Subject: above-knee leg prosthesis for our workshops

Hello,

We supply modular limb parts to orthopaedic workshops, which build them into legs for their own wearers. They ask for a complete above-knee leg prosthesis, from socket to shoe, for people who work outdoors and can't rely on a charger. It must work without electricity. We expect 200 a year, starting with left legs with a 29 cm foot. A finished leg should cost us no more than 4,000 euros.

Wearers weigh up to 100 kg. The leg must carry a proof load of three times body weight, and later pass ISO 10328 at level P5. On stairs or in a stumble, the knee must resist at least 130 N m of bending, from straight to 60 degrees. In walking it must swing freely, slow or brisk, as the fitter sets it. For sitting it must bend at least 100 degrees. The wearer must also be able to lock it by hand against bending, and stand at a bench without sinking.

For our reference wearer the knee centre is 480 mm above the floor in the shoe, within 5 mm; others are taller or shorter. There is 90 mm between the knee centre and the end of the limb. Knee and shin go under trousers, so 85 mm is the greatest width. The whole leg, with its shoe, may weigh 4.5 kg.

Our workshops stock 30 mm tube and the usual pyramid adapter: a dome of 25 mm radius, and four faces at 15 degrees. Please keep to both. Fitters need at least 6 degrees of tilt each way at foot and socket, and free choice of toe-out.

The leg meets rain, sweat and -10 to +40 °C. We send a model of each wearer's limb.

Kind regards

# The design

**What a 100 kg wearer does to the leg**

1. **Load cases.** Body weight is 981 N, and the proof load 2.9 kN. At toe-off the weight bears about 140 mm ahead of the shin: 981 N x 0.14 m = 137 N m. I size the shin for 140 N m, and the knee's brake for at least 130 N m.

**Fitting the leg between floor and limb**

2. **Modules on pyramids.** The centres of the two lower domes lie 120 and 287 mm above the floor, and the knee axis at 477 mm. For a taller or shorter wearer, only the tube's length changes. A one-piece shin would save two joints, but each wearer would need his own machined piece. The tube, 30 mm outside with a 2 mm wall, has a section modulus of 1,155 mm³, so 140 N m makes 121 MPa. The proof load on the forefoot, 412 N m, makes 357 MPa, and 7075-T6 yields at about 500. A slit collar grips it at any toe-out.

3. **A low stack under the limb.** From the knee axis to the top of the button on the socket's floor is 80 mm, of the 90 allowed. A separate rotation clamp with an 11 mm collar would make it 91. So the socket's M36 x 1.5 anchor is itself slit, and one M5 screw clamps it at any rotation.

**A knee that is stiff unless told otherwise**

4. **One axis.** A four-bar knee is steady by its geometry, but has four axes to bear and seal. At this price I take one axle and put it 5 mm behind the tube. Standing weight then straightens the knee with 981 N x 5 mm = 4.9 N m.

5. **A linear hydraulic brake inside the frame.** A friction brake changes with wear and wet. The damper acts on a lever of 20.5 mm at the straight knee, so 130 N m needs 6.3 kN.
   - A 20 mm bore would need 202 bar, too close to the 210 bar rating. A 22 mm bore needs 167 bar.
   - The relief valve opens at 190 bar: 380 mm² x 19 MPa = 7.2 kN, or 148 N m.
   - Beside the 63 mm frame, the 31 mm cylinder would make 94 mm, over the width limit. It goes in a bay between the frame's sides.
   - At 210 bar the wall at the partition's seal carries 21 MPa x 12 / 3.5 = 72 MPa. The lower 8 mm pin is drilled for its end screws, and carries the force in double shear: 7,200 N / (2 x 37.7 mm²) = 95 MPa. Bending governs, and is worst in the upper pin: 7,200 N x (12 + 2 x 14.1) mm / 8 = 36 N m, or 720 MPa. Stainless 420 bears that only when hardened, with a yield of about 1,300.

6. **Release by hyperextension.** With no battery there is no sensor. A knee that is free by default and stiffens under load fails when the foot lands badly, so mine is stiff by default. Late in stance the forefoot presses the knee 2.5 degrees past straight. The rod rises 0.88 mm, and a 30-degree cone pushes a spool out by 0.47 mm. The spool covers its groove by 0.45 mm, so it just begins to open and bypasses the stance needle. The moment needed is about 40 N m, and a dashpot holds the spool open for about a third of a second; both are estimates still to be tested.

7. **Needle bearings, not plain bushes.** A tenth of a millimetre of wear would use up about a ninth of that 0.88 mm. Two HK1516 bearings run on a hardened 15 mm sleeve, which the frame's arms clamp. The damper's two eyes do run on plain composite bushes, so their wear, and how far it shifts the release, must be measured in an endurance test before any leg is delivered. Rubber meets first at both ends of travel, then metal.

8. **A lock that closes on a seat.** A turning plug needs running play, and play leaks, so the wearer would sink. I use a poppet that the load presses shut: 4.9 mm² x 21 MPa = 103 N. A quarter turn of a lever moves an eccentric that opens it. The locked knee can still straighten.

9. **Straightening.** The rod displaces oil into a reservoir with 10 bar of nitrogen and a spring worth 0.7 bar. On the rod's 78.5 mm² that gives 84 N, or 1.7 N m at the straight knee, before seal friction.

**Socket, foot and covers at this price**

10. **Socket.** A carbon laminate is lighter, but takes hours of hand lay-up for each wearer. I draw a 6 mm polypropylene shell over the limb model, with a soft polyethylene socket inside. Plastic creeps under screws, so bosses on the distal plate pass through the shell's floor and the screws clamp metal on metal. I estimate 21 MPa in the shell's corner at 140 N m, to be tested. The proof load on the forefoot triples that to 63 MPa, and polypropylene yields at about 30. The corner must be thicker, which adds weight; by how much is to be worked out.

11. **Foot.** A laminate spring foot needs moulds and fatigue tests that 200 legs can't pay for. I buy one whole, with its pyramid, tested to P5 for 100 kg.

12. **Covers.** Injection moulds would also be spread over 200 sets a year. Printed nylon needs none, and allows the open back and the recesses for trim.

**Making 200 a year**

- Frame, head, cylinder, reservoir, adapters and plates: aluminium 7075, milled or turned and mostly anodised. Steel would weigh nearly three times as much. The frame's bay has 8.5 mm corners for a long cutter.
- Cylinder: galleries are drilled from both ends and plugged. Piston and partition enter from below, so the ports they pass lie in wider bores, where they can't cut the O-rings.
- Pyramids, axle, pins, spool and poppet: stainless 420, hardened. The pyramids' faces are cut with a dovetail cutter ground to 15 degrees, since the stock one, at 14, would miss the standard by a degree.
- Axle sleeve: 100Cr6, hardened and ground. Piston rod: 42CrMo4, hard chromed.
- Piston, gland and release ring: bronze, turned. Adjusters and lock valve: stainless 303, turned.
- Covers and cap: PA12, printed from powder. Mirror trim: printed resin, lacquered.
- Keeper, lever and rubber stops: cut by laser. Springs: coiled. Strap loop: bent wire.

**Bought in**

Foot, foot shell, sock and trainer; needle bearings, seals and bushes; O-rings, balls, plugs and charge valves; suction valve, ball plunger, rivet and screws. There are no cables or hoses: the oil stays inside the damper.

**Putting it together**

1. Screw the lock valve into the cylinder before the poppet, whose stem would stand in the eccentric's way. Add poppet, spring, slotted pin and plugs.
2. Fit release ring, gland and rod from above, then piston, partition and reservoir from below. Add the valves, keeper and lock lever; evacuate, fill and charge.
3. Screw the lower pyramid to the frame, and pin the damper in.
4. Build the head with its bearings and bumper, lower it in, and fit axle and upper pin. Slide the cover on, then fit the axle caps.
5. Pull shell, sock and shoe on the foot. Bond the tube to its receiver, and set it on the foot. Clamp the collar on, then set the knee on it.
6. Build the socket, mount it, and align the leg on the wearer.

For service, the cover slides off downward once the knee is off the collar and the axle caps are out. The adjusters take a 2.5 mm key, and a keeper plate stops them from being screwed out.

**Against the brief**

- No electricity: met.
- 4,000 euros: not costed yet; parts and hours must be priced for 200 a year before release. The bought foot, drawn socket, printed covers and single axis serve it.
- Proof load and ISO 10328 P5: proof load missed by calculation in the shell's corner. The M10 joint between frame and lower pyramid stays shut to 180 N m, but the proof load brings 412; whether its screw bears the gaping is to be worked out, and the joint enlarged if not. Proof load and P5 are to be tested on the whole leg; only the foot comes tested.
- 130 N m to 60 degrees: met by calculation while the swing isn't released, 148 N m at the worst place, the straight knee. In a stumble just after release it is missed, since the knee then bends freely until the flow stops, and the wearer can fall. The spool's bypass needs a valve that weight on the leg shuts, since the pressure of freely flowing oil shows only how fast the knee bends. Its place and the weight that shuts it are to be worked out, and tested in stumbles and in slow and brisk swings. Below that limit the knee still yields, at the speed that the stance needle sets. The limit falls to 108 N m at 90 degrees and almost nothing at 120.
- Free swing, slow and brisk: to be tested. A hard end of swing can push the spool open, and the knee then gives way at the next step. A fixed stop must keep the extension needle far enough in, whatever the fitter sets; its place is to be tested, and it may slow a brisk swing.
- 100 degrees of bend: met with the socket upright, 120. A socket tilted back 3 degrees or more meets the damper before 120, which the fitter must check. If the shell's corner is thickened outward, it meets the damper sooner; by how much is to be worked out.
- Hand lock without sinking: to be tested. The relief valve still opens above 148 N m.
- Knee centre 480 mm within 5: met, 477.
- 90 mm under the limb: met, 80.
- 85 mm width: met, about 72.
- 4.5 kg: estimated at 3.6 kg. The thick plastic shell may bring it to 4.0, and its thicker corner adds to that; to be weighed.
- 30 mm tube: met. Pyramid: met, with a dome of 25 mm radius and four faces at 15 degrees. The receivers' set screws take the same angle. Fit with stocked receivers is to be tested.
- 6 degrees of tilt: met, 7 at each pyramid, with longer and shorter set screws. Toe-out: met, any angle.
- Rain, sweat and -10 to +40 °C: to be tested. Blackened steel screws would be the first to rust, so zinc-flake-coated ones of the same strength take their place. The lock lever's ball plunger is still blackened steel and its stop pin bare steel; stainless ones must replace both before release.

I haven't drawn the shell's thicker corner, the valve that weight shuts or the extension needle's stop yet, so the model that follows lacks them. All three hold up its release.

design.py (build123d, millimetres) builds the pieces and their assembly, and ends with product, the parts list, where each made piece names the folder of its shop programs. Part 1 of 4:

FILE: design.py
"""Modular above-knee prosthesis, left leg: socket, single-axis hydraulic knee, tube, spring foot and trainer.

X is forward, Y the outer side, Z up along the tube.
"""
import functools
import math

from build123d import *

# ---------------------------------------------------------------- axes
FOOT_PYRAMID_Z = 120  # centres of the two lower domes
SHIN_PYRAMID_Z = 287
KNEE_X, KNEE_Z = -5, 477  # the axle lies behind the tube, so that the straight knee is stable
TOE_OUT = 7
FLEXION, HYPEREXTENSION = 120, 5  # at each end rubber meets first, and then the head lands flat on the frame's bridge
ALIGNMENT = 7  # each way, at each pyramid
FOOT_FLEX = 7  # each way; the leaves bend so far under 130 N m
FLEX_CENTRE = (42, 0, 80)
CRANK = (-23, 11.5)  # the damper's upper pin, from the axle; its dead centre lies just beyond the flexion stop
LOWER_PIN = (6, 309)
WEARER_KG, RATED_BAR = 100, 210

TAP_DRILL = {3: 2.5, 4: 3.3, 5: 4.2, 6: 5, 8: 6.8, 10: 8.5}
CLEARANCE = {3: 3.4, 4: 4.5, 5: 5.5, 6: 6.6, 10: 11}
COUNTERSUNK = 2.24  # head over thread, ISO 10642
UP, DOWN = (Align.CENTER, Align.CENTER, Align.MIN), (Align.CENTER, Align.CENTER, Align.MAX)
SIDES = (-1, 1)


def sin(angle):
    return math.sin(math.radians(angle))


def cos(angle):
    return math.cos(math.radians(angle))


def tan(angle):
    return math.tan(math.radians(angle))


# ---------------------------------------------------------------- sketching
def rounded(corners):
    """An outline through corners (u, v) or (u, v, fillet). In an outline, a third number is the radius of the arc that ends there, positive to the left."""
    points = []
    for before, corner, after in zip(corners[-1:] + corners[:-1], corners, corners[1:] + corners[:1]):
        at = Vector(corner[:2])
        back, on = (Vector(before[:2]) - at).normalized(), (Vector(after[:2]) - at).normalized()
        if len(corner) == 2:
            points.append(corner)
            continue
        reach = corner[2] / tan(back.get_angle(on) / 2)
        start, end = at + back * reach, at + on * reach
        points += [(start.X, start.Y), (end.X, end.Y, math.copysign(corner[2], on.cross(back).Z))]
    return points


def outline(points, plane=Plane.XY):
    with BuildSketch(plane) as sketch:
        with BuildLine():
            for a, b in zip(points, points[1:] + points[:1]):
                if len(b) == 3:
                    RadiusArc(a[:2], b[:2], -b[2])
                elif math.dist(a[:2], b) > 1e-6:
                    Line(a[:2], b)
        make_face()
    return sketch.sketch


def turned(points, angle):
    return [(u * cos(angle) - v * sin(angle), u * sin(angle) + v * cos(angle), *radius) for u, v, *radius in points]


def square(side, corner):
    return rounded([(x * side / 2, y * side / 2, corner) for x, y in ((1, -1), (1, 1), (-1, 1), (-1, -1))])


def lugged(r, end, half, fillet, corner):
    """A ring's outside, with a lug that ends at u = end, behind it."""
    root = -math.sqrt((r + fillet) ** 2 - (half + fillet) ** 2)
    u, v = (c * r / (r + fillet) for c in (root, half + fillet))
    return [(end, corner - half), (end + corner, -half, corner), (root, -half), (u, -v, -fillet), (0, -r, r), (r, 0, r), (0, r, r), (u, v, r), (root, half, -fillet),
            (end + corner, half), (end, half - corner, corner)]


def half_section(outside, inside=()):
    """The section of a turned piece: outside and inside are (radius, z), both from the bottom up."""
    inside = list(inside) or [(0, outside[0][1]), (0, outside[-1][1])]
    return outline(list(outside) + backwards(inside), Plane.XZ)


def backwards(points):
    return [(*p[:2], -q[2]) if len(q) == 3 else p[:2] for p, q in zip(points[::-1], [()] + points[:0:-1])]


def groove(outer, root, z, width):
    return [(outer, z - width / 2), (root, z - width / 2), (root, z + width / 2), (outer, z + width / 2)]


def drilled(d, depth, thread=0, thread_depth=0):
    """The section of a blind hole down from z = 0, with its drill point and its thread."""
    mouth = [(thread / 2, 0), (thread / 2, -thread_depth), (d / 2, -thread_depth)] if thread else [(d / 2, 0)]
    return outline([(0, 0), *mouth, (d / 2, -depth), (0, -depth - d / 2 / tan(59))], Plane.XZ)


def tapped_hole(thread, depth, beyond=3):
    with BuildPart() as hole:
        revolve(drilled(TAP_DRILL[thread], depth + beyond, thread, depth), Axis.Z)
    return hole.part


def blind_hole(d, depth):
    with BuildPart() as hole:
        revolve(drilled(d, depth), Axis.Z)
    return hole.part


def toward(origin, direction):
    """A place whose z axis points in that direction."""
    return Plane(origin=origin, z_dir=direction).location


def blend(rows, t, closed=False):
    """The row at place t on a smooth curve through the rows."""
    if closed:
        k = math.floor(t)
        a, b, c, d = (rows[(k + i) % len(rows)] for i in (-1, 0, 1, 2))
    else:
        k = min(max(math.floor(t), 0), len(rows) - 2)
        b, c = rows[k], rows[k + 1]
        a = rows[k - 1] if k else [2 * p - q for p, q in zip(b, c)]
        d = rows[k + 2] if k + 2 < len(rows) else [2 * q - p for p, q in zip(b, c)]
    f = t - k
    return [q + f * (r - p + f * (2 * p - 5 * q + 4 * r - s + f * (3 * (q - r) + s - p))) / 2 for p, q, r, s in zip(a, b, c, d)]


def between(table, x):
    """The value at x in a table of (x, value)."""
    (x0, y0), (x1, y1) = next((pair for pair in zip(table, table[1:]) if x <= pair[1][0]), table[-2:])
    return y0 + (y1 - y0) * (x - x0) / (x1 - x0)


def oval(x0, x1, y0, y1, fullness, angle, extra=0):
    radius = (abs(2 * cos(angle) / (x1 - x0)) ** fullness + abs(2 * sin(angle) / (y1 - y0)) ** fullness) ** (-1 / fullness) + extra
    return (x0 + x1) / 2 + radius * cos(angle), (y0 + y1) / 2 + radius * sin(angle)


def hoop(points):
    return Wire([Edge.make_spline(list(points), periodic=True, parameters=list(range(len(points) + 1)))])


def off(surface, s, v, distance):
    """The point that lies a distance outside a surface."""
    step = 1e-3
    normal = (surface(s + step, v) - surface(s - step, v)).cross(surface(s, v + step) - surface(s, v - step))
    return surface(s, v) + normal.normalized() * distance


def strip_planes(steps, thickness):
    """The underside of a bent strip at the start of each step: a length, or (angle, inside radius), positive upward."""
    planes = [Plane.XY]
    for step in steps:
        at = planes[-1].location
        if isinstance(step, tuple):
            centre = Pos(0, 0, thickness + step[1] if step[0] > 0 else -step[1])
            planes.append(Plane(at * centre * Rot(0, -step[0], 0) * centre.inverse()))
        else:
            planes.append(Plane(at * Pos(step, 0, 0)))
    return planes


def bent_strip(steps, thickness, widths):
    """widths: at the start of each step, and at the end."""
    with BuildPart() as strip:
        for plane, step, w0, w1 in zip(strip_planes(steps, thickness), steps, widths, widths[1:]):
            if isinstance(step, tuple):
                centre = plane.from_local_coords((0, 0, thickness + step[1] if step[0] > 0 else -step[1]))
                across = Plane(origin=plane.origin, x_dir=plane.y_dir, z_dir=plane.x_dir)
                section = outline([(-w0 / 2, 0), (w0 / 2, 0), (w0 / 2, thickness), (-w0 / 2, thickness)], across)
                revolve(section, Axis(centre, plane.y_dir * -math.copysign(1, step[0])), abs(step[0]))
            else:
                extrude(outline([(0, -w0 / 2), (step, -w1 / 2), (step, w1 / 2), (0, w0 / 2)], plane), thickness, dir=plane.z_dir)
    return strip.part


# ---------------------------------------------------------------- pyramid joints
# The standard prosthetic pyramid and receiver; heights are from the centre of the dome.
DOME_R, DOME_BASE_R = 25, 21
PYRAMID_TOP, PYRAMID_R = 36, 9.75
NECK_R, NECK_TOP, NECK_FILLET = 6.5, 29, 3
FACE_ANGLE = 15  # the standard's; the dovetail cutter is ground to it
SET_SCREW_D, SET_SCREW_L, SET_SCREW_PITCH = 8, 14, 1.25  # 10 N m, with thread locker; a tilted joint takes longer and shorter ones
SET_SCREW_H = 32.5  # where its tip bears
RECEIVER_R, RECEIVER_BORE_R, SEAT_R, RECEIVER_H = 20, 14, 16.8, 38
CONNECTOR_D, CONNECTOR_PITCH, CONNECTOR_ROOT = 36, 1.5, 33.8  # the standard M36 x 1.5 connector
STUB_SHOULDER, STUB_D, STUB_H = 11, 16, 5  # the pyramid under the knee is located by a stub, and clocked by a dowel
STUB_SCREW, STUB_SCREW_L, STUB_TAP_DEPTH = 10, 16, 12  # grade 10.9 at 50 N m: the joint stays shut to 180 N m
DOWEL_D, DOWEL_L, DOWEL_X, DOWEL_PROUD, DOWEL_PRESS, DOWEL_PLAY = 4, 10, -14, 4, 0.02, 0.1
PLATE_SIDE, PLATE_CORNER, PLATE_T, PLATE_TOP = 48, 6, 3.5, 12
PLATE_DOME_R, PILOT_D, PILOT_H = 19.8, 28, 2
BUMPER_X, BUMPER_KEY_D = 28, 5  # from the knee's axis; the key for its screw passes the plate's edge
FOUR_HOLE = 36  # the standard four-hole pattern, M6
FOUR_HOLES = [(x * FOUR_HOLE / 2, y * FOUR_HOLE / 2) for x in SIDES for y in SIDES]


def dome_height(radius):
    return math.sqrt(DOME_R**2 - radius**2)


FILLET_H = math.sqrt((DOME_R + NECK_FILLET) ** 2 - (NECK_R + NECK_FILLET) ** 2)
FILLET_FOOT_R = (NECK_R + NECK_FILLET) * DOME_R / (DOME_R + NECK_FILLET)
PYRAMID_TIP = [(FILLET_FOOT_R, dome_height(FILLET_FOOT_R), DOME_R), (NECK_R, FILLET_H, -NECK_FILLET), (NECK_R, NECK_TOP),
               (PYRAMID_R, NECK_TOP + PYRAMID_R - NECK_R), (PYRAMID_R, PYRAMID_TOP - 0.5), (PYRAMID_R - 0.5, PYRAMID_TOP)]
DOME_RIM = [(DOME_BASE_R, dome_height(DOME_BASE_R)), *PYRAMID_TIP]
STUB_END = STUB_SHOULDER - STUB_H
STUB_OUTSIDE = [(STUB_D / 2 - 0.5, STUB_END), (STUB_D / 2 - 0.04, STUB_END + 0.5), (STUB_D / 2 - 0.04, STUB_SHOULDER), (DOME_BASE_R, STUB_SHOULDER)]
PLATE_BOTTOM = PLATE_TOP - PLATE_T
PLATE_OUTLINE = square(PLATE_SIDE, PLATE_CORNER)
PLATE_DOME = [(PLATE_DOME_R, PLATE_TOP), (PLATE_DOME_R, dome_height(PLATE_DOME_R)), *PYRAMID_TIP]
PLATE_PILOT = [(PILOT_D / 2 - 0.5, PLATE_BOTTOM - PILOT_H), (PILOT_D / 2 - 0.025, PLATE_BOTTOM - PILOT_H + 0.5), (PILOT_D / 2 - 0.025, PLATE_BOTTOM)]
PLATE_HOLLOW_D, PLATE_HOLLOW_DEPTH = 25, 10

RECEIVER_FOOT = dome_height(SEAT_R)
RECEIVER_HEAD = [(RECEIVER_R - 0.8, RECEIVER_FOOT), (RECEIVER_R, RECEIVER_FOOT + 0.8)]
RECEIVER_SEAT = [(SEAT_R, RECEIVER_FOOT), (RECEIVER_BORE_R, dome_height(RECEIVER_BORE_R), DOME_R)]
SET_SCREW_TIP = Vector(NECK_R + (SET_SCREW_H - NECK_TOP) * tan(FACE_ANGLE), 0, SET_SCREW_H)
SET_SCREW_WAY = Vector(cos(FACE_ANGLE), 0, -sin(FACE_ANGLE))
SET_SCREW_PLACES = [Rot(0, 0, 90 * k) * toward(SET_SCREW_TIP + SET_SCREW_WAY * SET_SCREW_L, SET_SCREW_WAY) for k in range(4)]


def pyramid_faces():
    """What the cutter takes off the four sides."""
    top = PYRAMID_TOP + 1
    with BuildPart() as waste:
        side = outline([(NECK_R, NECK_TOP), (DOME_R, NECK_TOP), (DOME_R, top), (NECK_R + (top - NECK_TOP) * tan(FACE_ANGLE), top)], Plane.XZ)
        for k in range(4):
            extrude(Rot(0, 0, 90 * k) * side, DOME_R, both=True)
    return waste.part


def make_threaded_pyramid():
    with BuildPart() as pyramid:
        revolve(half_section([*STUB_OUTSIDE, *DOME_RIM]), Axis.Z)
        with Locations(toward((0, 0, STUB_END), (0, 0, -1))):
            add(tapped_hole(STUB_SCREW, STUB_TAP_DEPTH, 2.5), mode=Mode.SUBTRACT)
        with Locations(toward((-DOWEL_X, 0, STUB_SHOULDER), (0, 0, -1))):
            add(blind_hole(DOWEL_D + DOWEL_PLAY, DOWEL_PROUD + 1), mode=Mode.SUBTRACT)
        add(pyramid_faces(), mode=Mode.SUBTRACT)
    return pyramid.part


def make_knee_pyramid():
    with BuildPart() as pyramid:
        extrude(outline(PLATE_OUTLINE, Plane.XY.offset(PLATE_BOTTOM)), PLATE_T, dir=(0, 0, 1))
        revolve(half_section(PLATE_DOME), Axis.Z)
        revolve(half_section(PLATE_PILOT), Axis.Z)
        revolve(Pos(0, 0, PLATE_BOTTOM - PILOT_H) * Rot(180, 0, 0) * drilled(PLATE_HOLLOW_D, PLATE_HOLLOW_DEPTH), Axis.Z, mode=Mode.SUBTRACT)
        add(pyramid_faces(), mode=Mode.SUBTRACT)
        with Locations(FOUR_HOLES):
            Hole(CLEARANCE[6] / 2)
        with Locations((KNEE_X + BUMPER_X, 0)):
            Hole(BUMPER_KEY_D / 2)
    return pyramid.part


def receiver(outside, inside):
    with BuildPart() as body:
        revolve(half_section(outside, inside), Axis.Z)
        with Locations(SET_SCREW_PLACES):
            Cylinder(SET_SCREW_D / 2, SET_SCREW_L * 1.5, mode=Mode.SUBTRACT)
    return body.part


# ---------------------------------------------------------------- tube
TUBE_D, TUBE_WALL = 30, 2  # the standard 30 mm prosthetic tube
SPIGOT_TOP, SPIGOT_BORE_R, SPIGOT_BLEND, GLUE_LINE = 80, 7.5, 8, 0.05  # on the lower receiver; 140 N m is 140 MPa in the blend
SPIGOT_R, RECEIVER_CEILING, CEILING_FILLET, TUBE_SEAT = TUBE_D / 2 - TUBE_WALL - GLUE_LINE, 38.5, 1.5, 44.5
SPIGOT_ROOT = RECEIVER_H + RECEIVER_R - SPIGOT_R + SPIGOT_BLEND * tan(45 / 2)
TUBE_RECEIVER_OUTSIDE = [*RECEIVER_HEAD, (RECEIVER_R, RECEIVER_H), (SPIGOT_R + SPIGOT_BLEND * (1 - cos(45)), SPIGOT_ROOT - SPIGOT_BLEND * sin(45)),
                         (SPIGOT_R, SPIGOT_ROOT, -SPIGOT_BLEND), (SPIGOT_R, SPIGOT_TOP - 1), (SPIGOT_R - 0.5, SPIGOT_TOP)]
TUBE_RECEIVER_INSIDE = [*RECEIVER_SEAT, (RECEIVER_BORE_R, RECEIVER_CEILING - CEILING_FILLET), (RECEIVER_BORE_R - CEILING_FILLET, RECEIVER_CEILING, CEILING_FILLET),
                        (SPIGOT_BORE_R, RECEIVER_CEILING), (SPIGOT_BORE_R, SPIGOT_TOP)]
CLAMP_STOP, CLAMP_BAND, CLAMP_END = 40, 53, 68  # the tube's shoulder, the ring's shoulder, the sleeve's end
CLAMP_R, SLEEVE_R, CLAMP_BORE_R = 18, 16.5, TUBE_D / 2 + 0.02
SLIT, SLIT_END = 2, 47
TUBE_CLAMP_OUTSIDE = [*RECEIVER_HEAD, (RECEIVER_R, RECEIVER_H - 2), (CLAMP_R, RECEIVER_H + 3), *groove(CLAMP_R, CLAMP_R - 0.3, RECEIVER_H + 4, 0.7), (CLAMP_R, CLAMP_BAND),
                      (SLEEVE_R - 0.02, CLAMP_BAND), (SLEEVE_R - 0.02, CLAMP_END - 0.4), (SLEEVE_R - 0.4, CLAMP_END)]
TUBE_CLAMP_INSIDE = [*RECEIVER_SEAT, (RECEIVER_BORE_R, CLAMP_STOP), (CLAMP_BORE_R, CLAMP_STOP), (CLAMP_BORE_R, CLAMP_END - 0.5), (CLAMP_BORE_R + 0.5, CLAMP_END)]
RING_R, RING_H, LUG_END, LUG_HALF, RING_SCREW_X = 18.75, 14, -26, 11.5, -21.6  # the screw takes 4 N m
LUG_FILLET, LUG_CORNER, RING_TURN = 5.5, 1.5, -25
RING_OUTLINE = lugged(RING_R, LUG_END, LUG_HALF, LUG_FILLET, LUG_CORNER)
TUBE_Z = FOOT_PYRAMID_Z + TUBE_SEAT
TUBE_L = SHIN_PYRAMID_Z - CLAMP_STOP - TUBE_Z
TUBE_OUTSIDE = [(TUBE_D / 2, 0), (TUBE_D / 2, TUBE_L - 0.3), (TUBE_D / 2 - 0.3, TUBE_L)]
TUBE_MOUTH_R = SPIGOT_R + SPIGOT_BLEND - math.sqrt((SPIGOT_BLEND - GLUE_LINE) ** 2 - (SPIGOT_ROOT - TUBE_SEAT) ** 2)  # it is bored to the spigot's blend
TUBE_INSIDE = [(TUBE_MOUTH_R, 0), (TUBE_D / 2 - TUBE_WALL, SPIGOT_ROOT - TUBE_SEAT, GLUE_LINE - SPIGOT_BLEND), (TUBE_D / 2 - TUBE_WALL, TUBE_L)]


def make_tube_receiver():
    return receiver(TUBE_RECEIVER_OUTSIDE, TUBE_RECEIVER_INSIDE)


def make_tube():
    with BuildPart() as tube:
        revolve(half_section(TUBE_OUTSIDE, TUBE_INSIDE), Axis.Z)
    return tube.part


def make_tube_clamp():
    with BuildPart() as clamp:
        add(receiver(TUBE_CLAMP_OUTSIDE, TUBE_CLAMP_INSIDE))
        with BuildSketch(Plane.YZ):
            with Locations((0, CLAMP_END)):
                SlotCenterToCenter(2 * (CLAMP_END - SLIT_END), SLIT, rotation=90)
        extrude(amount=-RECEIVER_R, mode=Mode.SUBTRACT)
    return clamp.part


def make_clamp_ring():
    with BuildPart() as ring:
        extrude(outline(RING_OUTLINE), RING_H, dir=(0, 0, 1))
        Hole(SLEEVE_R)
        with Locations((LUG_END, 0, 0)):
            Box(RING_R * 2, SLIT, RING_H, align=UP, mode=Mode.SUBTRACT)
        with Locations(toward((RING_SCREW_X, 0, RING_H / 2), (0, -1, 0))):
            Cylinder(CLEARANCE[5] / 2, RING_R, align=UP, mode=Mode.SUBTRACT)
            Cylinder(5 / 2, RING_R, align=DOWN, mode=Mode.SUBTRACT)
    return ring.part


# ---------------------------------------------------------------- knee head and axle, from the knee's axis
AXLE_D, RACE_D, BEARING_D, BEARING_L, BEARING_Y, SEAL_L = 12, 15, 21, 16, 4.2, 3  # two HK1516 with G15x21x3 seals
CUP_WALL, ROLLER_D, ROLLERS = 1, 2, 20
FORK_HALF, THRUST_T, THRUST_D = 24.5, 1, 26  # the screws clamp the arms on the axle's sleeve, so the head keeps its end play
HEAD_HALF = FORK_HALF - THRUST_T - 0.05
HEAD_TOP, HEAD_BACK, HEAD_FRONT, HUB_R, HUB_FILLET = 20, -17.5, 37.5, 14.5, 6.5
LUG_R, ROD_SLOT_HALF, ROD_SLOT_END, ROD_SLOT_CORNER = 8.5, 6.2, -12, 5.5
PIN_D, PIN_FACE, BUSH_D, PRESS = 8, 20.3, 10, 0.03
STOP_X = 11  # the back of the frame's bridge, on which the flat under the lugs lands in full flexion
STOP_DROP = math.sqrt((HUB_R + HUB_FILLET) ** 2 - (STOP_X + HUB_FILLET) ** 2)
STOP_ROOT, HUB_START = turned([(STOP_X, -STOP_DROP), [c * HUB_R / (HUB_R + HUB_FILLET) for c in (STOP_X + HUB_FILLET, -STOP_DROP)]], -FLEXION)
HUB_END = (HUB_R * sin(HYPEREXTENSION), -HUB_R * cos(HYPEREXTENSION))  # from here the nose's underside rises, so that it lands flat
LUG_BACK = CRANK[0] - LUG_R
HEAD_OUTLINE = [*rounded([HUB_END, (HEAD_FRONT, HUB_END[1] + (HEAD_FRONT - HUB_END[0]) * tan(HYPEREXTENSION), 1), (HEAD_FRONT, HEAD_TOP, 4), (LUG_BACK, HEAD_TOP, LUG_R),
                          (LUG_BACK, (LUG_BACK * cos(FLEXION) - STOP_X) / sin(FLEXION), 7), STOP_ROOT]), (*HUB_START, -HUB_FILLET), (*HUB_END, HUB_R)]
NOSE_CORNER = 14
VISOR_BACK, VISOR_FRONT, VISOR_R, VISOR_LOW, VISOR_WALL, VISOR_EDGE, VISOR_GAP = 7, 45, 27.5, -6, 2, 3, 0.3
VISOR_TOP, VISOR_SKIRT, VISOR_BOSS = HEAD_TOP + PLATE_T, (21, 17), (22, 9)
VISOR_SCREWS, VISOR_SCREW_X, VISOR_SCREW_DEPTH = [(side * 7, 11) for side in SIDES], 43.5, 7  # (y, z)
# The bumper is 90 Shore A, and is pushed into its pocket by hand. It gives about 40 N m at the swing's release, 85 at 4 degrees and 120 at the metal stop.
# Half a turn of its screw each way sets the release between 20 and 60 N m, on the wearer, and so takes up the tolerances of the whole linkage.
BUMPER_W, BUMPER_L, BUMPER_T, BUMPER_GRIP, BUMPER_BULGE, BUMPER_SQUEEZE = 12, 34, 12, 3.5, 2, 0.15
BUMPER_SEAT_T, BUMPER_SEAT_PLAY, BUMPER_TRAVEL, BUMPER_SCREW_L = 6, 0.2, 0.5, 16
BUMPER_SEAT_Z = BUMPER_T - HUB_R
# The pocket's steps: room round the bumper, and how far up they go.
BUMPER_POCKET = [(BUMPER_BULGE, BUMPER_SEAT_Z - BUMPER_GRIP), (0, BUMPER_SEAT_Z + BUMPER_SEAT_T + BUMPER_TRAVEL)]
TOP_PYRAMID_Z = KNEE_Z + HEAD_TOP - PLATE_BOTTOM
ARM_FACE, AXLE_SCREW_DEPTH, PYRAMID_SCREW_DEPTH, BORE_LEAD = 29.5, 14, 10, 0.4
CAP_SEAT_D, CAP_D, CAP_NECK, CAP_H = 18, 22, 4.5, 6
AXLE_HALF = ARM_FACE - 0.1
AXLE_OUTSIDE = [(AXLE_D / 2 - 0.4, -AXLE_HALF), (AXLE_D / 2 - 0.01, 1 - AXLE_HALF), (AXLE_D / 2 - 0.01, AXLE_HALF - 1), (AXLE_D / 2 - 0.4, AXLE_HALF)]
RACE_OUTSIDE = [(RACE_D / 2 - 0.2, -FORK_HALF), (RACE_D / 2 - 0.005, 0.5 - FORK_HALF), (RACE_D / 2 - 0.005, FORK_HALF - 0.5), (RACE_D / 2 - 0.2, FORK_HALF)]
RACE_INSIDE = [(AXLE_D / 2 + 0.3, -FORK_HALF), (AXLE_D / 2, 0.3 - FORK_HALF), (AXLE_D / 2, FORK_HALF - 0.3), (AXLE_D / 2 + 0.3, FORK_HALF)]
AXLE_CAP_OUTSIDE = [(CAP_SEAT_D / 2 - 0.4, 0), (CAP_SEAT_D / 2 - 0.1, 0.3), (CAP_SEAT_D / 2 - 0.1, CAP_NECK), (CAP_D / 2, CAP_NECK), (CAP_D / 2, CAP_H - 0.7), (CAP_D / 2 - 0.7, CAP_H)]
AXLE_CAP_INSIDE = [(CLEARANCE[6] / 2, 0), (CLEARANCE[6] / 2, CAP_H - (6 * COUNTERSUNK - CLEARANCE[6]) / 2), (6 * COUNTERSUNK / 2, CAP_H)]


def lead_in(d, width=BORE_LEAD):
    Cone(d / 2, d / 2 + width, width, align=DOWN, mode=Mode.SUBTRACT)


def make_knee_head():
    with BuildPart() as head:
        extrude(outline(HEAD_OUTLINE, Plane.XZ), HEAD_HALF, both=True)
        with Locations([(HEAD_BACK, side * (PIN_FACE + HEAD_HALF), 0) for side in SIDES]):
            Box(HEAD_FRONT, 2 * HEAD_HALF, 4 * HUB_R, align=(Align.MAX, Align.CENTER, Align.CENTER), mode=Mode.SUBTRACT)
        with BuildSketch():
            with Locations((HEAD_FRONT, 0)):
                RectangleRounded(4 * HEAD_FRONT, 2 * HEAD_HALF, NOSE_CORNER, align=(Align.MAX, Align.CENTER))
        extrude(amount=2 * HUB_R, both=True, mode=Mode.INTERSECT)
        with Locations([toward((HEAD_FRONT, y, z), (1, 0, 0)) for y, z in VISOR_SCREWS]):
            add(tapped_hole(3, VISOR_SCREW_DEPTH, 2), mode=Mode.SUBTRACT)
        with BuildSketch():  # the fork for the rod's eye
            with Locations((ROD_SLOT_END - HEAD_FRONT / 2, 0)):
                RectangleRounded(HEAD_FRONT, 2 * ROD_SLOT_HALF, ROD_SLOT_CORNER)
        extrude(amount=2 * HUB_R, both=True, mode=Mode.SUBTRACT)
        for (x, z), d, face in (((0, 0), BEARING_D - PRESS, HEAD_HALF), (CRANK, PIN_D, PIN_FACE)):
            with Locations([toward((x, side * face, z), (0, side, 0)) for side in SIDES]):
                Hole(d / 2, face)
                lead_in(d)
        with Locations((-KNEE_X, 0, HEAD_TOP)):
            Cylinder(PILOT_D / 2, PILOT_H + 0.3, align=DOWN, mode=Mode.SUBTRACT)
            with Locations(FOUR_HOLES):
                add(tapped_hole(6, PYRAMID_SCREW_DEPTH, 2), mode=Mode.SUBTRACT)
        for room, top in BUMPER_POCKET:
            extrude(bumper_outline(room, Plane.XY.shift_origin((BUMPER_X, 0, 0)).offset(top)), -2 * HUB_R, mode=Mode.SUBTRACT)
        with Locations((BUMPER_X, 0, HEAD_TOP)):
            Hole(6 / 2)
    return head.part


def make_head_cover():
    """It fills the gap between head and knee cap, and rounds the bent knee."""
    with BuildPart() as cover:
        for inset, mode in ((0, Mode.ADD), (VISOR_WALL, Mode.SUBTRACT)):
            with BuildSketch(Plane.XY.offset(VISOR_LOW - inset)):
                with Locations((VISOR_FRONT - inset, 0)):
                    SlotOverall(3 * VISOR_FRONT, 2 * (VISOR_R - inset), align=(Align.MAX, Align.CENTER))
            extrude(amount=VISOR_TOP - VISOR_LOW, mode=mode)
            if not inset:
                fillet(cover.edges().group_by(Axis.Z)[-1], VISOR_EDGE)
        split(bisect_by=Plane.YZ.offset(VISOR_BACK))
        with Locations((VISOR_SKIRT[0], 0, VISOR_SKIRT[1])):
            Box(VISOR_FRONT, 3 * VISOR_R, VISOR_FRONT, align=(Align.MAX, Align.CENTER, Align.MAX), mode=Mode.SUBTRACT)
        with BuildSketch(Plane.XY.offset(VISOR_TOP)):  # it lies flush round the pyramid's plate
            with Locations((-KNEE_X, 0)):
                RectangleRounded(PLATE_SIDE + 2 * VISOR_GAP, PLATE_SIDE + 2 * VISOR_GAP, PLATE_CORNER + VISOR_GAP)
            with Locations((BUMPER_X, 0)):
                Circle(BUMPER_KEY_D / 2)
        extrude(amount=-PLATE_T, mode=Mode.SUBTRACT)
        with Locations((HEAD_FRONT, 0, VISOR_SCREWS[0][1])):
            Box(VISOR_SCREW_X - HEAD_FRONT - 1, *VISOR_BOSS, align=(Align.MIN, Align.CENTER, Align.CENTER))
            Box(VISOR_FRONT - HEAD_FRONT - 1.5, VISOR_BOSS[0] - 6, VISOR_BOSS[1], align=(Align.MIN, Align.CENTER, Align.CENTER))
        with Locations([toward((VISOR_SCREW_X, y, z), (1, 0, 0)) for y, z in VISOR_SCREWS]):
            CounterSinkHole(CLEARANCE[3] / 2, 3 * COUNTERSUNK / 2, VISOR_FRONT - HEAD_FRONT, 90)
            Cylinder(3 * COUNTERSUNK / 2, VISOR_WALL, align=UP, mode=Mode.SUBTRACT)
    return cover.part


def bumper_outline(room, plane=Plane.XY):
    with BuildSketch(plane) as sketch:
        SlotOverall(BUMPER_L + 2 * room, BUMPER_W + 2 * room, rotation=90)
    return sketch.sketch


def make_bumper():
    with BuildPart() as bumper:
        extrude(bumper_outline(BUMPER_SQUEEZE), BUMPER_T)
    return bumper.part


def make_bumper_seat():
    with BuildPart() as seat:
        extrude(bumper_outline(-BUMPER_SEAT_PLAY), BUMPER_SEAT_T)
    return seat.part


def make_axle_sleeve():
    with BuildPart() as race:
        revolve(half_section(RACE_OUTSIDE, RACE_INSIDE), Axis.Z)
    return race.part


def make_axle():
    with BuildPart() as axle:
        revolve(half_section(AXLE_OUTSIDE), Axis.Z)
        with Locations([toward((0, 0, side * AXLE_HALF), (0, 0, side)) for side in SIDES]):
            add(tapped_hole(6, AXLE_SCREW_DEPTH - 2), mode=Mode.SUBTRACT)
    return axle.part


def make_axle_cap():
    with BuildPart() as cap:
        revolve(half_section(AXLE_CAP_OUTSIDE, AXLE_CAP_INSIDE), Axis.Z)
    return cap.part


# ---------------------------------------------------------------- knee frame, at its heights in the leg
FRAME_Z, FRAME_TOP = SHIN_PYRAMID_Z - STUB_SHOULDER, KNEE_Z + 14
FRAME_OUTSIDE = [(21.5, FRAME_Z), (22, FRAME_Z + 0.5), (23.5, 300), (24.5, 330), (29, 410), (31.5, 450), (31.5, FRAME_TOP)]
FRAME_BACK, FRAME_FRONT, FRAME_WAIST = -20, 19, (326, 436)  # the flats, and the heights between which the front one runs
EYE_HALF, BAY_HALF, BAY_FLOOR, BAY_TOP, BAY_CORNER = 10.5, 17, 289, 446, 8.5
EYE_BAY_HALF, EYE_BAY_TOP = EYE_HALF + 1.1, 317
WEB_TOP, SCREW_SLOT_HALF, SCREW_SLOT_H, SCREW_SLOT_CORNER = 287, 13.5, 11, 5.25  # the seat of the pyramid's screw, and the room for its head
STUB_SEAT_DEPTH, DOWEL_DEPTH = STUB_H + 0.3, DOWEL_L - DOWEL_PROUD + 1
BRIDGE_X, BRIDGE_TOP = KNEE_X + STOP_X, KNEE_Z - HUB_R  # its back ends flexion, and its top extension
PAD_D, PAD_T, PAD_PROUD, PAD_POCKET_D, PAD_Y, PAD_Z = 8, 6, 1, 9, 12, KNEE_Z - 21  # the flexion pads, 90 Shore A, take the last 3 degrees
ARM_R, ARM_FILLET, FORK_FLOOR = 13, 6.5, 438
ARM_FOOT = KNEE_X + ARM_R + ARM_FILLET
LIGHTENING = [(338, 376, 19), (384, 430, 25)]  # windows: from, to, width
PIN_SEAT_D = 10  # the screws lie below the surface, so that the cover slides off over them


def mirrored(corners):
    """Corners on the +u side, from the bottom up, with their mirror images."""
    return corners + [(-c[0], *c[1:]) for c in corners[::-1]]


BAY_OUTLINE = rounded(mirrored([(EYE_BAY_HALF, BAY_FLOOR, BAY_CORNER), (EYE_BAY_HALF, EYE_BAY_TOP), (BAY_HALF, EYE_BAY_TOP + 6, BAY_CORNER), (BAY_HALF, BAY_TOP, BAY_CORNER)]))
FORK_OUTLINE = rounded(mirrored([(FORK_HALF, FORK_FLOOR, BAY_CORNER), (FORK_HALF, FRAME_TOP + 20, BAY_CORNER)]))
SCREW_SLOT = rounded(mirrored([(SCREW_SLOT_HALF, WEB_TOP, SCREW_SLOT_CORNER), (SCREW_SLOT_HALF, WEB_TOP + SCREW_SLOT_H, SCREW_SLOT_CORNER)]))
ARM_EDGE = [(FRAME_BACK, BRIDGE_TOP), (FRAME_BACK, KNEE_Z), (FRAME_BACK + ARM_R, KNEE_Z + ARM_R, -ARM_R), (KNEE_X, KNEE_Z + ARM_R),
            (KNEE_X + ARM_R, KNEE_Z, -ARM_R), (KNEE_X + ARM_R, BRIDGE_TOP + ARM_FILLET), (ARM_FOOT, BRIDGE_TOP, ARM_FILLET), (40, BRIDGE_TOP)]
PIN_HALF = PIN_FACE - 0.1
PIN_OUTSIDE = [(PIN_D / 2 - 0.4, -PIN_HALF), (PIN_D / 2 - 0.015, 0.8 - PIN_HALF), (PIN_D / 2 - 0.015, PIN_HALF - 0.8), (PIN_D / 2 - 0.4, PIN_HALF)]
PIN_SCREW_DEPTH = 9


def make_knee_frame():
    far = 2 * FRAME_OUTSIDE[-1][0]
    with BuildPart() as frame:
        revolve(half_section(FRAME_OUTSIDE), Axis.Z)
        with Locations(toward((0, 0, FRAME_Z), (0, 0, -1))):
            CounterBoreHole(CLEARANCE[STUB_SCREW] / 2, STUB_D / 2, STUB_SEAT_DEPTH, BAY_FLOOR - FRAME_Z)
            lead_in(STUB_D)
        with Locations(toward((DOWEL_X, 0, FRAME_Z), (0, 0, -1))):
            add(blind_hole(DOWEL_D - DOWEL_PRESS, DOWEL_DEPTH), mode=Mode.SUBTRACT)
        with Locations((FRAME_BACK, 0, FRAME_WAIST[0])):
            Box(far, far, FRAME_TOP, align=(Align.MAX, Align.CENTER, Align.MIN), mode=Mode.SUBTRACT)
        with Locations((FRAME_FRONT, 0, FRAME_WAIST[0])):
            Box(far, far, FRAME_WAIST[1] - FRAME_WAIST[0], align=(Align.MIN, Align.CENTER, Align.MIN), mode=Mode.SUBTRACT)
        extrude(outline(BAY_OUTLINE, Plane.YZ), far, both=True, mode=Mode.SUBTRACT)  # the damper's bay
        extrude(outline(SCREW_SLOT, Plane.YZ), far, both=True, mode=Mode.SUBTRACT)
        extrude(outline(FORK_OUTLINE, Plane.YZ.offset(BRIDGE_X)), far, dir=(-1, 0, 0), mode=Mode.SUBTRACT)
        with Locations((0, 0, BRIDGE_TOP)):
            Box(far, 2 * FORK_HALF, far, align=UP, mode=Mode.SUBTRACT)
        with Locations([toward((BRIDGE_X, side * PAD_Y, PAD_Z), (-1, 0, 0)) for side in SIDES]):
            Cylinder(PAD_POCKET_D / 2, PAD_T - PAD_PROUD, align=DOWN, mode=Mode.SUBTRACT)
        with BuildSketch(Plane.XZ):  # the arms end round the axle
            with Locations((0, BRIDGE_TOP)):
                Rectangle(2 * far, far, align=(Align.CENTER, Align.MIN))
            add(outline(ARM_EDGE[:-1]), mode=Mode.SUBTRACT)
            for low, high, width in LIGHTENING:
                with Locations((0, (low + high) / 2)):
                    SlotOverall(high - low, width, rotation=90)
        extrude(amount=far, both=True, mode=Mode.SUBTRACT)
        for (x, z), d, face, seat in (((KNEE_X, KNEE_Z), AXLE_D, ARM_FACE, CAP_SEAT_D), (LOWER_PIN, PIN_D, PIN_FACE, PIN_SEAT_D)):
            with Locations([toward((x, side * face, z), (0, side, 0)) for side in SIDES]):
                CounterBoreHole(d / 2, seat / 2, 0.001, face)
                lead_in(d)
    return frame.part


def make_flexion_pad():
    with BuildPart() as pad:
        Cylinder(PAD_D / 2, PAD_T, align=UP)
    return pad.part


def make_damper_pin():
    with BuildPart() as pin:
        revolve(half_section(PIN_OUTSIDE), Axis.Z)
        with Locations([toward((0, 0, side * PIN_HALF), (0, 0, side)) for side in SIDES]):
            add(tapped_hole(4, PIN_SCREW_DEPTH), mode=Mode.SUBTRACT)
    return pin.part


# ---------------------------------------------------------------- damper, z from its lower eye, knee straight
# Stance: oil under the piston passes the flexion throttle, the lock and the stance needle to the rod side.
# Swing: at 2.5 degrees of hyperextension the piston has lifted the release ring so far that its cone pushes the spool past the edge of a ring groove, which the
# gallery feeds. That opens all round the spool at once, and bypasses the stance needle. The ring's flange is a dashpot: it sinks back in a third of a second, in
# which the wearer starts to bend the knee. The flow then holds the spool open, and when the flow ends, the spring shuts it.
# Extension: oil passes the extension needle to the reservoir, and returns through the partition's check valve. The piston's cushion narrows the last 14 degrees.
# For delivery the needle is run in three quarters of a turn from mid-travel, so that the end of a fast swing doesn't push the spool open.
# Lock: a poppet lies in the flexion gallery, under its seat. While the lever stands open, an eccentric on the lock valve holds it down. A quarter turn takes the
# eccentric clear of it, its spring seats it, and the load presses it tighter. The knee can still straighten.
# Overload: at 190 bar the relief valve lets oil from under the piston into the return gallery. That is 150 N m from straight to 70 degrees, and 108 N m at 90.
# The oil runs back past the extension needle to the rod side, so that the reservoir takes only the rod's volume.
# The oil is silicone, 20 cSt. The damper is evacuated and filled through its upper charge valve, with 1.5 ml to spare, and takes 10 bar of nitrogen through the lower.
def damper_length(knee_angle):
    (x, z), = turned([CRANK], knee_angle)
    return math.dist((KNEE_X + x, KNEE_Z + z), LOWER_PIN)


DAMPER_L = damper_length(0)
STROKE, OVERSTROKE = DAMPER_L - damper_length(FLEXION), damper_length(-HYPEREXTENSION) - DAMPER_L
DAMPER_LEAN = math.degrees(math.atan2(LOWER_PIN[0] - KNEE_X - CRANK[0], KNEE_Z + CRANK[1] - LOWER_PIN[1]))
BORE_D, ROD_D, CYLINDER_R, CYLINDER_Z, CYLINDER_TOP = 22, 10, 15.5, 27, 130
END_THREAD, END_PITCH, END_THREAD_DEPTH, END_RELIEF_D, END_SEAL_D, END_SEAL_DEPTH = 26, 1, 9.5, 24.6, 27, 2.3
LEAD_IN = 0.3  # where an O-ring enters a valve's seat
GLAND_Z, DASHPOT_D, DASHPOT_Z = 118.5, 24, 114
PARTITION_D, PARTITION_Z, PARTITION_TOP = 24, 38.75, 50.75
# Piston and partition go in from below. The ports that their O-rings pass lie in bores wider than the rings: diameter, top, and the bore that a cone leads on to.
SPIGOT_D, PORT_RELIEF_D = 25, 23
LOWER_BORES = [(SPIGOT_D, 45.2, PARTITION_D), (PORT_RELIEF_D, 53.1, BORE_D)]
RAMP_ANGLE = 30
BLOCK_BACK, BLOCK_SIDE, BLOCK_Z, BLOCK_TOP, BLOCK_FILLET = -33, -8, 33.5, 122.5, 10.5  # the valve block
FLANGE_SCREW_AT, FLANGE_TAP_DEPTH, FOOT_TOP = 12, 9.5, 40.5  # four M4 screws at 1.5 N m hold the reservoir, and keep its eye square to the block
FLANGE_SCREWS = [(x * FLANGE_SCREW_AT, y * FLANGE_SCREW_AT) for x in SIDES for y in SIDES]
FLANGE_CORNER = CYLINDER_R - FLANGE_SCREW_AT
FLANGE_OUTLINE = square(2 * CYLINDER_R, FLANGE_CORNER)
FOOT_OUTLINE = rounded([(CYLINDER_R, -CYLINDER_R, FLANGE_CORNER), (CYLINDER_R, CYLINDER_R, FLANGE_CORNER), (BLOCK_BACK, CYLINDER_R, 1), (BLOCK_BACK, BLOCK_SIDE - 1, 1),
                        (-14, -CYLINDER_R, FLANGE_CORNER)])
BLOCK_FILLET_X = -math.sqrt((CYLINDER_R + BLOCK_FILLET) ** 2 - (BLOCK_SIDE - BLOCK_FILLET) ** 2)
CYLINDER_OUTLINE = [(0, -CYLINDER_R), (CYLINDER_R, 0, CYLINDER_R), (0, CYLINDER_R, CYLINDER_R), (BLOCK_BACK + 1, CYLINDER_R), (BLOCK_BACK, CYLINDER_R - 1, 1),
                    (BLOCK_BACK, BLOCK_SIDE + 1), (BLOCK_BACK + 1, BLOCK_SIDE, 1), (BLOCK_FILLET_X, BLOCK_SIDE),
                    (*(c * CYLINDER_R / (CYLINDER_R + BLOCK_FILLET) for c in (BLOCK_FILLET_X, BLOCK_SIDE - BLOCK_FILLET)), -BLOCK_FILLET), (0, -CYLINDER_R, CYLINDER_R)]
GALLERY_X, GALLERY_D, RETURN_Y, PORT_D = -18.5, 4, 9.5, 2
PLUG_D, PLUG_L, PLUG_SPREAD = 5, 5.5, 0.08  # each is set against the step at the gallery's mouth
FLEXION_VALVE, LOCK_VALVE, STANCE_VALVE, SPOOL_VALVE = (0, 52), (0, 76), (0, 102), (0, 111)  # (y, z) on the block's back
EXTENSION_VALVE, RELIEF_VALVE, FILL_PORT = (RETURN_Y, STANCE_VALVE[1]), (RETURN_Y, FLEXION_VALVE[1]), (RETURN_Y, 42)
KEEPER_T, KEEPER_FROM, KEEPER_TO, KEEPER_SCREW_DEPTH = 2, 47.5, 116.5, 7
KEEPER_NOTCH = (LOCK_VALVE[1] - 12.5, LOCK_VALVE[1] + 12.5, 8.5)  # from, to and how far; it clears the lock
KEEPER_SCREWS = [(RETURN_Y, z) for z in (60, 94, SPOOL_VALVE[1])]
# Valve seats, as depths from the block's back.
SEAL_DEPTH = 3.7
NEEDLE_SEAL_D, NEEDLE_THREAD, NEEDLE_PITCH, NEEDLE_THREAD_DEPTH, NEEDLE_DEPTH = 6, 5, 0.5, 11.7, 16
SPOOL_SEAL_D, SPOOL_THREAD, SPOOL_PITCH, SPOOL_THREAD_DEPTH, SPOOL_CORE_DEPTH = 9, 8, 0.75, 9, 10.3
SPOOL_D, VALVE_BORE_D, SPOOL_DEPTH, LOCK_DEPTH, SPOOL_STEM_D, SPOOL_PORT_D = 6.5, 6, 17.7, 18.5, 3, 4
SPOOL_SEATS = [(LOCK_VALVE, VALVE_BORE_D, LOCK_DEPTH), (RELIEF_VALVE, VALVE_BORE_D, SPOOL_DEPTH), (SPOOL_VALVE, SPOOL_D, SPOOL_DEPTH)]
SPOOL_GROOVE_D, SPOOL_GROOVE_W, SPOOL_GROOVE_DEPTH = 8.5, 0.8, 16.7  # its deeper edge meters, and stays sharp
SEAT_DEPTH = NEEDLE_DEPTH + (NEEDLE_THREAD - NEEDLE_PITCH - PORT_D) / 2 / tan(59)
CHECK_BALL, CHECK_LIFT = 3, 0.6
CHECK_BALL_DEPTH = SEAT_DEPTH - math.sqrt(CHECK_BALL**2 - PORT_D**2) / 2
RELIEF_PORT_D, RELIEF_LIFT, RELIEF_SPRING_D, RELIEF_WIRE, RELIEF_COILS, RELIEF_PRELOAD = 1.5, 0.2, 4, 0.8, 7, 1.9  # 34 N, with its screw run home
RELIEF_BALL_DEPTH = SPOOL_DEPTH - math.sqrt(CHECK_BALL**2 - RELIEF_PORT_D**2) / 2
RELIEF_SPRING_DEPTH = RELIEF_BALL_DEPTH - math.sqrt(CHECK_BALL**2 - (RELIEF_SPRING_D - 2 * RELIEF_WIRE) ** 2) / 2
LOCK_SEAT_D, LOCK_SEAT_Z = 2.5, LOCK_VALVE[1] - 4  # a reamed throat in the gallery; at assembly a 90-degree punch coins its lower edge to a seat 0.1 wide
FILL_D, FILL_DEPTH, CHARGE_STUD = 2.5, 6, 4.5  # the charge valves have the needles' thread
STOP_PIN_D, STOP_PIN_L, STOP_PIN_R, STOP_PIN_DEPTH, STOP_PIN_PRESS = 3, 12, 9.5, 7, 0.02

# The lock screws inward as it shuts, and a ball plunger in its lever drops into a dimple at each end: 6 N at the lever's tip.
LOCK_TURN, DETENT_R, DETENT_ANGLE, DIMPLE_D, DETENT_GAP = 90, 8.5, 225, 2, 0.3
BALL_PLUNGER_D = 4  # thread, M
BALL_PLUNGER_L = 9  # body length, without the nose
BALL_PLUNGER_NOSE = 2.5  # ball diameter
BALL_PLUNGER_S = 0.8  # stroke; the nose stands out as far
BALL_PLUNGER_SLOT = 0.6  # screwdriver slot's width; 0 with a hexagon socket
BALL_PLUNGER_HEX = 0  # hexagon socket across flats; 0 with a slot
BALL_PLUNGER_DEEP = 0.7  # depth of the slot or socket
DIMPLES = [(DETENT_R * cos(angle), DETENT_R * sin(angle)) for angle in (DETENT_ANGLE, DETENT_ANGLE - LOCK_TURN)]
ADJUSTER_PROUD, ADJUSTER_NECK_D, KEY_AF, KEY_DEPTH = 1.5, 4.6, 2.5, 2.5
ADJUSTER_TRAVEL = 0.5  # each way: in to the seal seat's floor, out to the keeper


def on_block(valve, depth=0):
    """The place of a valve, with z out of the block's back."""
    return Plane(origin=(BLOCK_BACK + depth, *valve), x_dir=(0, 0, 1), z_dir=(-1, 0, 0)).location


def ramp(d, top, narrow):
    return [(d / 2, top), (narrow / 2, top + (d - narrow) / 2 / tan(RAMP_ANGLE))]


CYLINDER_INSIDE = [(END_SEAL_D / 2 + BORE_LEAD, CYLINDER_Z), (END_SEAL_D / 2, CYLINDER_Z + BORE_LEAD), (END_SEAL_D / 2, CYLINDER_Z + END_SEAL_DEPTH),
                   (SPIGOT_D / 2, CYLINDER_Z + END_SEAL_DEPTH), *ramp(*LOWER_BORES[0]), (PARTITION_D / 2, PARTITION_TOP), (PORT_RELIEF_D / 2, PARTITION_TOP),
                   *ramp(*LOWER_BORES[1]), (BORE_D / 2, DASHPOT_Z), (DASHPOT_D / 2, DASHPOT_Z), (DASHPOT_D / 2, GLAND_Z), ((END_THREAD - END_PITCH) / 2, GLAND_Z),
                   ((END_THREAD - END_PITCH) / 2, CYLINDER_TOP - END_THREAD_DEPTH), (END_THREAD / 2, CYLINDER_TOP - END_THREAD_DEPTH),
                   (END_THREAD / 2, CYLINDER_TOP - END_SEAL_DEPTH), (END_SEAL_D / 2, CYLINDER_TOP - END_SEAL_DEPTH), (END_SEAL_D / 2, CYLINDER_TOP - BORE_LEAD),
                   (END_SEAL_D / 2 + BORE_LEAD, CYLINDER_TOP)]
PLUG_PLACES = [toward((GALLERY_X, y, z), (0, 0, side)) for y in (0, RETURN_Y) for z, side in zip((BLOCK_Z, BLOCK_TOP), SIDES)]
# From each plug: the first hole ends at the lock's seat, the others just past the middle.
GALLERY_DEPTHS = [LOCK_SEAT_Z - (GALLERY_D - LOCK_SEAT_D) / 2 / tan(59) - BLOCK_Z, *[(BLOCK_TOP - BLOCK_Z) / 2 + 0.5] * 3]


def make_cylinder():
    with BuildPart() as cylinder:
        with Locations((0, 0, CYLINDER_Z)):
            Cylinder(CYLINDER_R, CYLINDER_TOP - CYLINDER_Z, align=UP)
        for section, low, high in ((FLANGE_OUTLINE, CYLINDER_Z, BLOCK_Z), (FOOT_OUTLINE, BLOCK_Z, FOOT_TOP), (CYLINDER_OUTLINE, FOOT_TOP, BLOCK_TOP)):
            extrude(outline(section, Plane.XY.offset(low)), high - low, dir=(0, 0, 1))
        revolve(half_section(CYLINDER_INSIDE), Axis.Z, mode=Mode.SUBTRACT)
        with Locations([toward((x, y, CYLINDER_Z), (0, 0, -1)) for x, y in FLANGE_SCREWS]):
            add(tapped_hole(4, FLANGE_TAP_DEPTH, 1.5), mode=Mode.SUBTRACT)
        for place, depth in zip(PLUG_PLACES, GALLERY_DEPTHS):
            with Locations(place):
                Cylinder(PLUG_D / 2, PLUG_L, align=DOWN, mode=Mode.SUBTRACT)
                add(blind_hole(GALLERY_D, depth), mode=Mode.SUBTRACT)
        with Locations((GALLERY_X, LOCK_VALVE[0], LOCK_SEAT_Z)):
            Cylinder(LOCK_SEAT_D / 2, VALVE_BORE_D, mode=Mode.SUBTRACT)
        with Locations([on_block(valve) for valve in (FLEXION_VALVE, STANCE_VALVE, EXTENSION_VALVE)]):
            CounterBoreHole(PORT_D / 2, NEEDLE_SEAL_D / 2, SEAL_DEPTH, -BLOCK_BACK - 2)
            add(needle_seat(NEEDLE_DEPTH, NEEDLE_THREAD_DEPTH), mode=Mode.SUBTRACT)
            lead_in(NEEDLE_SEAL_D, LEAD_IN)
        for valve, bore, floor in SPOOL_SEATS:
            with Locations(on_block(valve)):
                for d, depth in ((SPOOL_SEAL_D, SEAL_DEPTH), (SPOOL_THREAD, SPOOL_THREAD_DEPTH), (SPOOL_THREAD - SPOOL_PITCH, SPOOL_CORE_DEPTH),
                                 (bore, floor - 0.5), (bore - 0.2, floor)):
                    Cylinder(d / 2, depth, align=DOWN, mode=Mode.SUBTRACT)
                lead_in(SPOOL_SEAL_D, LEAD_IN)
        with Locations(on_block(SPOOL_VALVE, SPOOL_GROOVE_DEPTH)):
            Cylinder(SPOOL_GROOVE_D / 2, SPOOL_GROOVE_W, align=UP, mode=Mode.SUBTRACT)
        for valve, d in ((SPOOL_VALVE, SPOOL_PORT_D), (RELIEF_VALVE, RELIEF_PORT_D), (FILL_PORT, FILL_D)):
            with Locations(on_block(valve)):
                Cylinder(d / 2, -BLOCK_BACK - 2, align=DOWN, mode=Mode.SUBTRACT)
        with Locations([on_block(at) for at in KEEPER_SCREWS]):
            add(tapped_hole(3, KEEPER_SCREW_DEPTH, 2), mode=Mode.SUBTRACT)
        with Locations(on_block(FILL_PORT)):
            add(needle_seat(FILL_DEPTH + 2, FILL_DEPTH), mode=Mode.SUBTRACT)
        with Locations(on_block(LOCK_VALVE)):
            with Locations((STOP_PIN_R, 0)):
                add(blind_hole(STOP_PIN_D - STOP_PIN_PRESS, STOP_PIN_DEPTH), mode=Mode.SUBTRACT)
            with Locations(DIMPLES):
                lead_in(0, DIMPLE_D / 2)
    return cylinder.part


def needle_seat(depth, thread_depth):
    with BuildPart() as seat:
        revolve(drilled(NEEDLE_THREAD - NEEDLE_PITCH, depth, NEEDLE_THREAD, thread_depth), Axis.Z)
    return seat.part


def adjuster_head(thread, pitch, seal_d, thread_from):
    """From the thread's start: thread, relief, and the land with its O-ring groove."""
    root, land = thread / 2 - 0.7 * pitch, seal_d / 2 - 0.025
    return [(root, -thread_from), (thread / 2, 0.7 * pitch - thread_from), (thread / 2, -SEAL_DEPTH - 0.8), (root, -SEAL_DEPTH - 0.8), (root, ADJUSTER_TRAVEL - SEAL_DEPTH),
            (land, ADJUSTER_TRAVEL - SEAL_DEPTH), *groove(land, seal_d / 2 - 0.8, ADJUSTER_SEAL_Z, 1.5)]


def necked(head):
    """With the shoulder that the keeper stops, and the neck that passes it."""
    r = ADJUSTER_NECK_D / 2
    return [*head, (head[-1][0], -ADJUSTER_TRAVEL), (r, -ADJUSTER_TRAVEL), (r, ADJUSTER_PROUD - 0.3), (r - 0.3, ADJUSTER_PROUD)]


ADJUSTER_SEAL_Z = -1.9
NEEDLE_HEAD = necked(adjuster_head(NEEDLE_THREAD, NEEDLE_PITCH, NEEDLE_SEAL_D, NEEDLE_THREAD_DEPTH - 0.6))
THROTTLE_R, CAGE_R = 1.9, 1.7  # a hollow cone in the tip limits the ball's lift, and keeps it out of the gallery
CAGE_APEX = CHECK_BALL / math.sqrt(2) + CHECK_LIFT - CHECK_BALL_DEPTH
THROTTLE_OUTSIDE = [(THROTTLE_R, CAGE_APEX - CAGE_R), (THROTTLE_R, NEEDLE_HEAD[0][1]), *NEEDLE_HEAD]
NEEDLE_TAPER, NEEDLE_SHUT, NEEDLE_REACH = 0.1, 0.2, 1.8  # it shuts 0.2 further in; as drawn, 80 N m bends the knee at about 65 degrees a second
NEEDLE_TIP_R, NEEDLE_STEM_R = (PORT_D / 2 + (side * NEEDLE_REACH - NEEDLE_SHUT) * NEEDLE_TAPER for side in SIDES)
NEEDLE_OUTSIDE = [(NEEDLE_TIP_R, -SEAT_DEPTH - NEEDLE_REACH), (NEEDLE_STEM_R, NEEDLE_REACH - SEAT_DEPTH), (NEEDLE_STEM_R, NEEDLE_HEAD[0][1]), *NEEDLE_HEAD]
EXTENSION_LIFT, EXTENSION_TIP_R, EXTENSION_STEM_R = 0.6, 0.3, 1.5  # a 90-degree point that passes oil both ways, and stops short of its seat
EXTENSION_APEX = EXTENSION_LIFT - SEAT_DEPTH - PORT_D / 2
EXTENSION_OUTSIDE = [*((r, EXTENSION_APEX + r) for r in (EXTENSION_TIP_R, EXTENSION_STEM_R)), (EXTENSION_STEM_R, NEEDLE_HEAD[0][1]), *NEEDLE_HEAD]
SPOOL_HEAD = adjuster_head(SPOOL_THREAD, SPOOL_PITCH, SPOOL_SEAL_D, SPOOL_THREAD_DEPTH - 0.7)
THRESHOLD_OUTSIDE = necked(SPOOL_HEAD)  # it sets the spring, and so the least speed of bending that keeps the swing released
SPOOL_PLAY, LOCK_R = 0.006, VALVE_BORE_D / 2 - 0.01  # the spool's hardened and ground land seals metal on metal
SPOOL_R, SPOOL_BACK, SPOOL_TIP, SPOOL_OVERLAP, COLLAR_R, COLLAR_L = (SPOOL_D - SPOOL_PLAY) / 2, -11, -25, 0.45, SPOOL_PORT_D / 2 - 0.1, 1.3
SPOOL_EDGE = -SPOOL_GROOVE_DEPTH - SPOOL_OVERLAP
SPOOL_SPRING_D, SPOOL_SPRING_WIRE, SPOOL_POCKET_D, SPOOL_POCKET, THRESHOLD_POCKET, SPOOL_VENT_D = 4, 0.4, 4.3, -15.5, -5, 1.2
SPOOL_TRAVEL = THRESHOLD_OUTSIDE[0][1] - SPOOL_BACK
SPOOL_OUTSIDE = [(SPOOL_VENT_D / 2, SPOOL_TIP + (SPOOL_STEM_D - math.sqrt(SPOOL_STEM_D**2 - SPOOL_VENT_D**2)) / 2), (SPOOL_STEM_D / 2, SPOOL_TIP + SPOOL_STEM_D / 2, SPOOL_STEM_D / 2),
                 (SPOOL_STEM_D / 2, -SPOOL_DEPTH - COLLAR_L), (COLLAR_R, -SPOOL_DEPTH - COLLAR_L), (COLLAR_R, -SPOOL_DEPTH), (SPOOL_R - 0.3, -SPOOL_DEPTH),
                 (SPOOL_R - 0.3, SPOOL_EDGE), (SPOOL_R, SPOOL_EDGE), (SPOOL_R, SPOOL_BACK)]
SPOOL_INSIDE = [(SPOOL_VENT_D / 2, SPOOL_OUTSIDE[0][1]), (SPOOL_VENT_D / 2, SPOOL_POCKET), (SPOOL_POCKET_D / 2, SPOOL_POCKET), (SPOOL_POCKET_D / 2, SPOOL_BACK)]
LEVER_Z, LEVER_T, LEVER_R, LEVER_L, LEVER_W, LEVER_FLATS = 2.5, 3, 14, 17, 6, 6
LEVER_PLAY, LEVER_SLOT = 1.3, STOP_PIN_D + 0.6  # degrees by which the slot's round ends are set in
LEVER_OUTLINE = rounded([(-LEVER_L, -LEVER_W / 2, 2.5), (-8, -12, 4), (LEVER_R, -5, 3), (LEVER_R, LEVER_R, LEVER_R), (-5, LEVER_R, 3), (-8, LEVER_W / 2, 1.5),
                         (-LEVER_L, LEVER_W / 2, 2.5)])
LEVER_EYE_R, LEVER_EYE_Y = SPOOL_SEAL_D / 2 + 0.1, LEVER_FLATS / 2 + 0.1
LEVER_EYE_X = math.sqrt(LEVER_EYE_R**2 - LEVER_EYE_Y**2)
LEVER_EYE = [(-LEVER_EYE_X, -LEVER_EYE_Y, LEVER_EYE_R), (LEVER_EYE_Y, -LEVER_EYE_Y), (LEVER_EYE_Y, LEVER_EYE_Y), (-LEVER_EYE_X, LEVER_EYE_Y)]
LOCK_FLAT_ANGLES = (-90, 0, 90)  # three flats, so that the lever fits only one way round to the eccentric
LOCK_SCREW_DEPTH, LOCK_TOP, LOCK_LAND_R = 8.5, LEVER_Z + LEVER_T - 0.2, SPOOL_HEAD[-1][0]
LOCK_TIP, LOCK_SHOULDER = 0.6 - LOCK_DEPTH, BLOCK_BACK - GALLERY_X + GALLERY_D / 2
LOCK_OUTSIDE = [(LOCK_R - BORE_LEAD, LOCK_SHOULDER), (LOCK_R, LOCK_SHOULDER + BORE_LEAD), (LOCK_R, SPOOL_HEAD[0][1]), *SPOOL_HEAD, (LOCK_LAND_R, LOCK_TOP - 0.3),
                (LOCK_LAND_R - 0.3, LOCK_TOP)]
ECCENTRIC_D, ECCENTRIC_THROW = 3, 0.9
ECCENTRIC_AT = (-ECCENTRIC_THROW * sin(LOCK_TURN / 2), ECCENTRIC_THROW * cos(LOCK_TURN / 2))
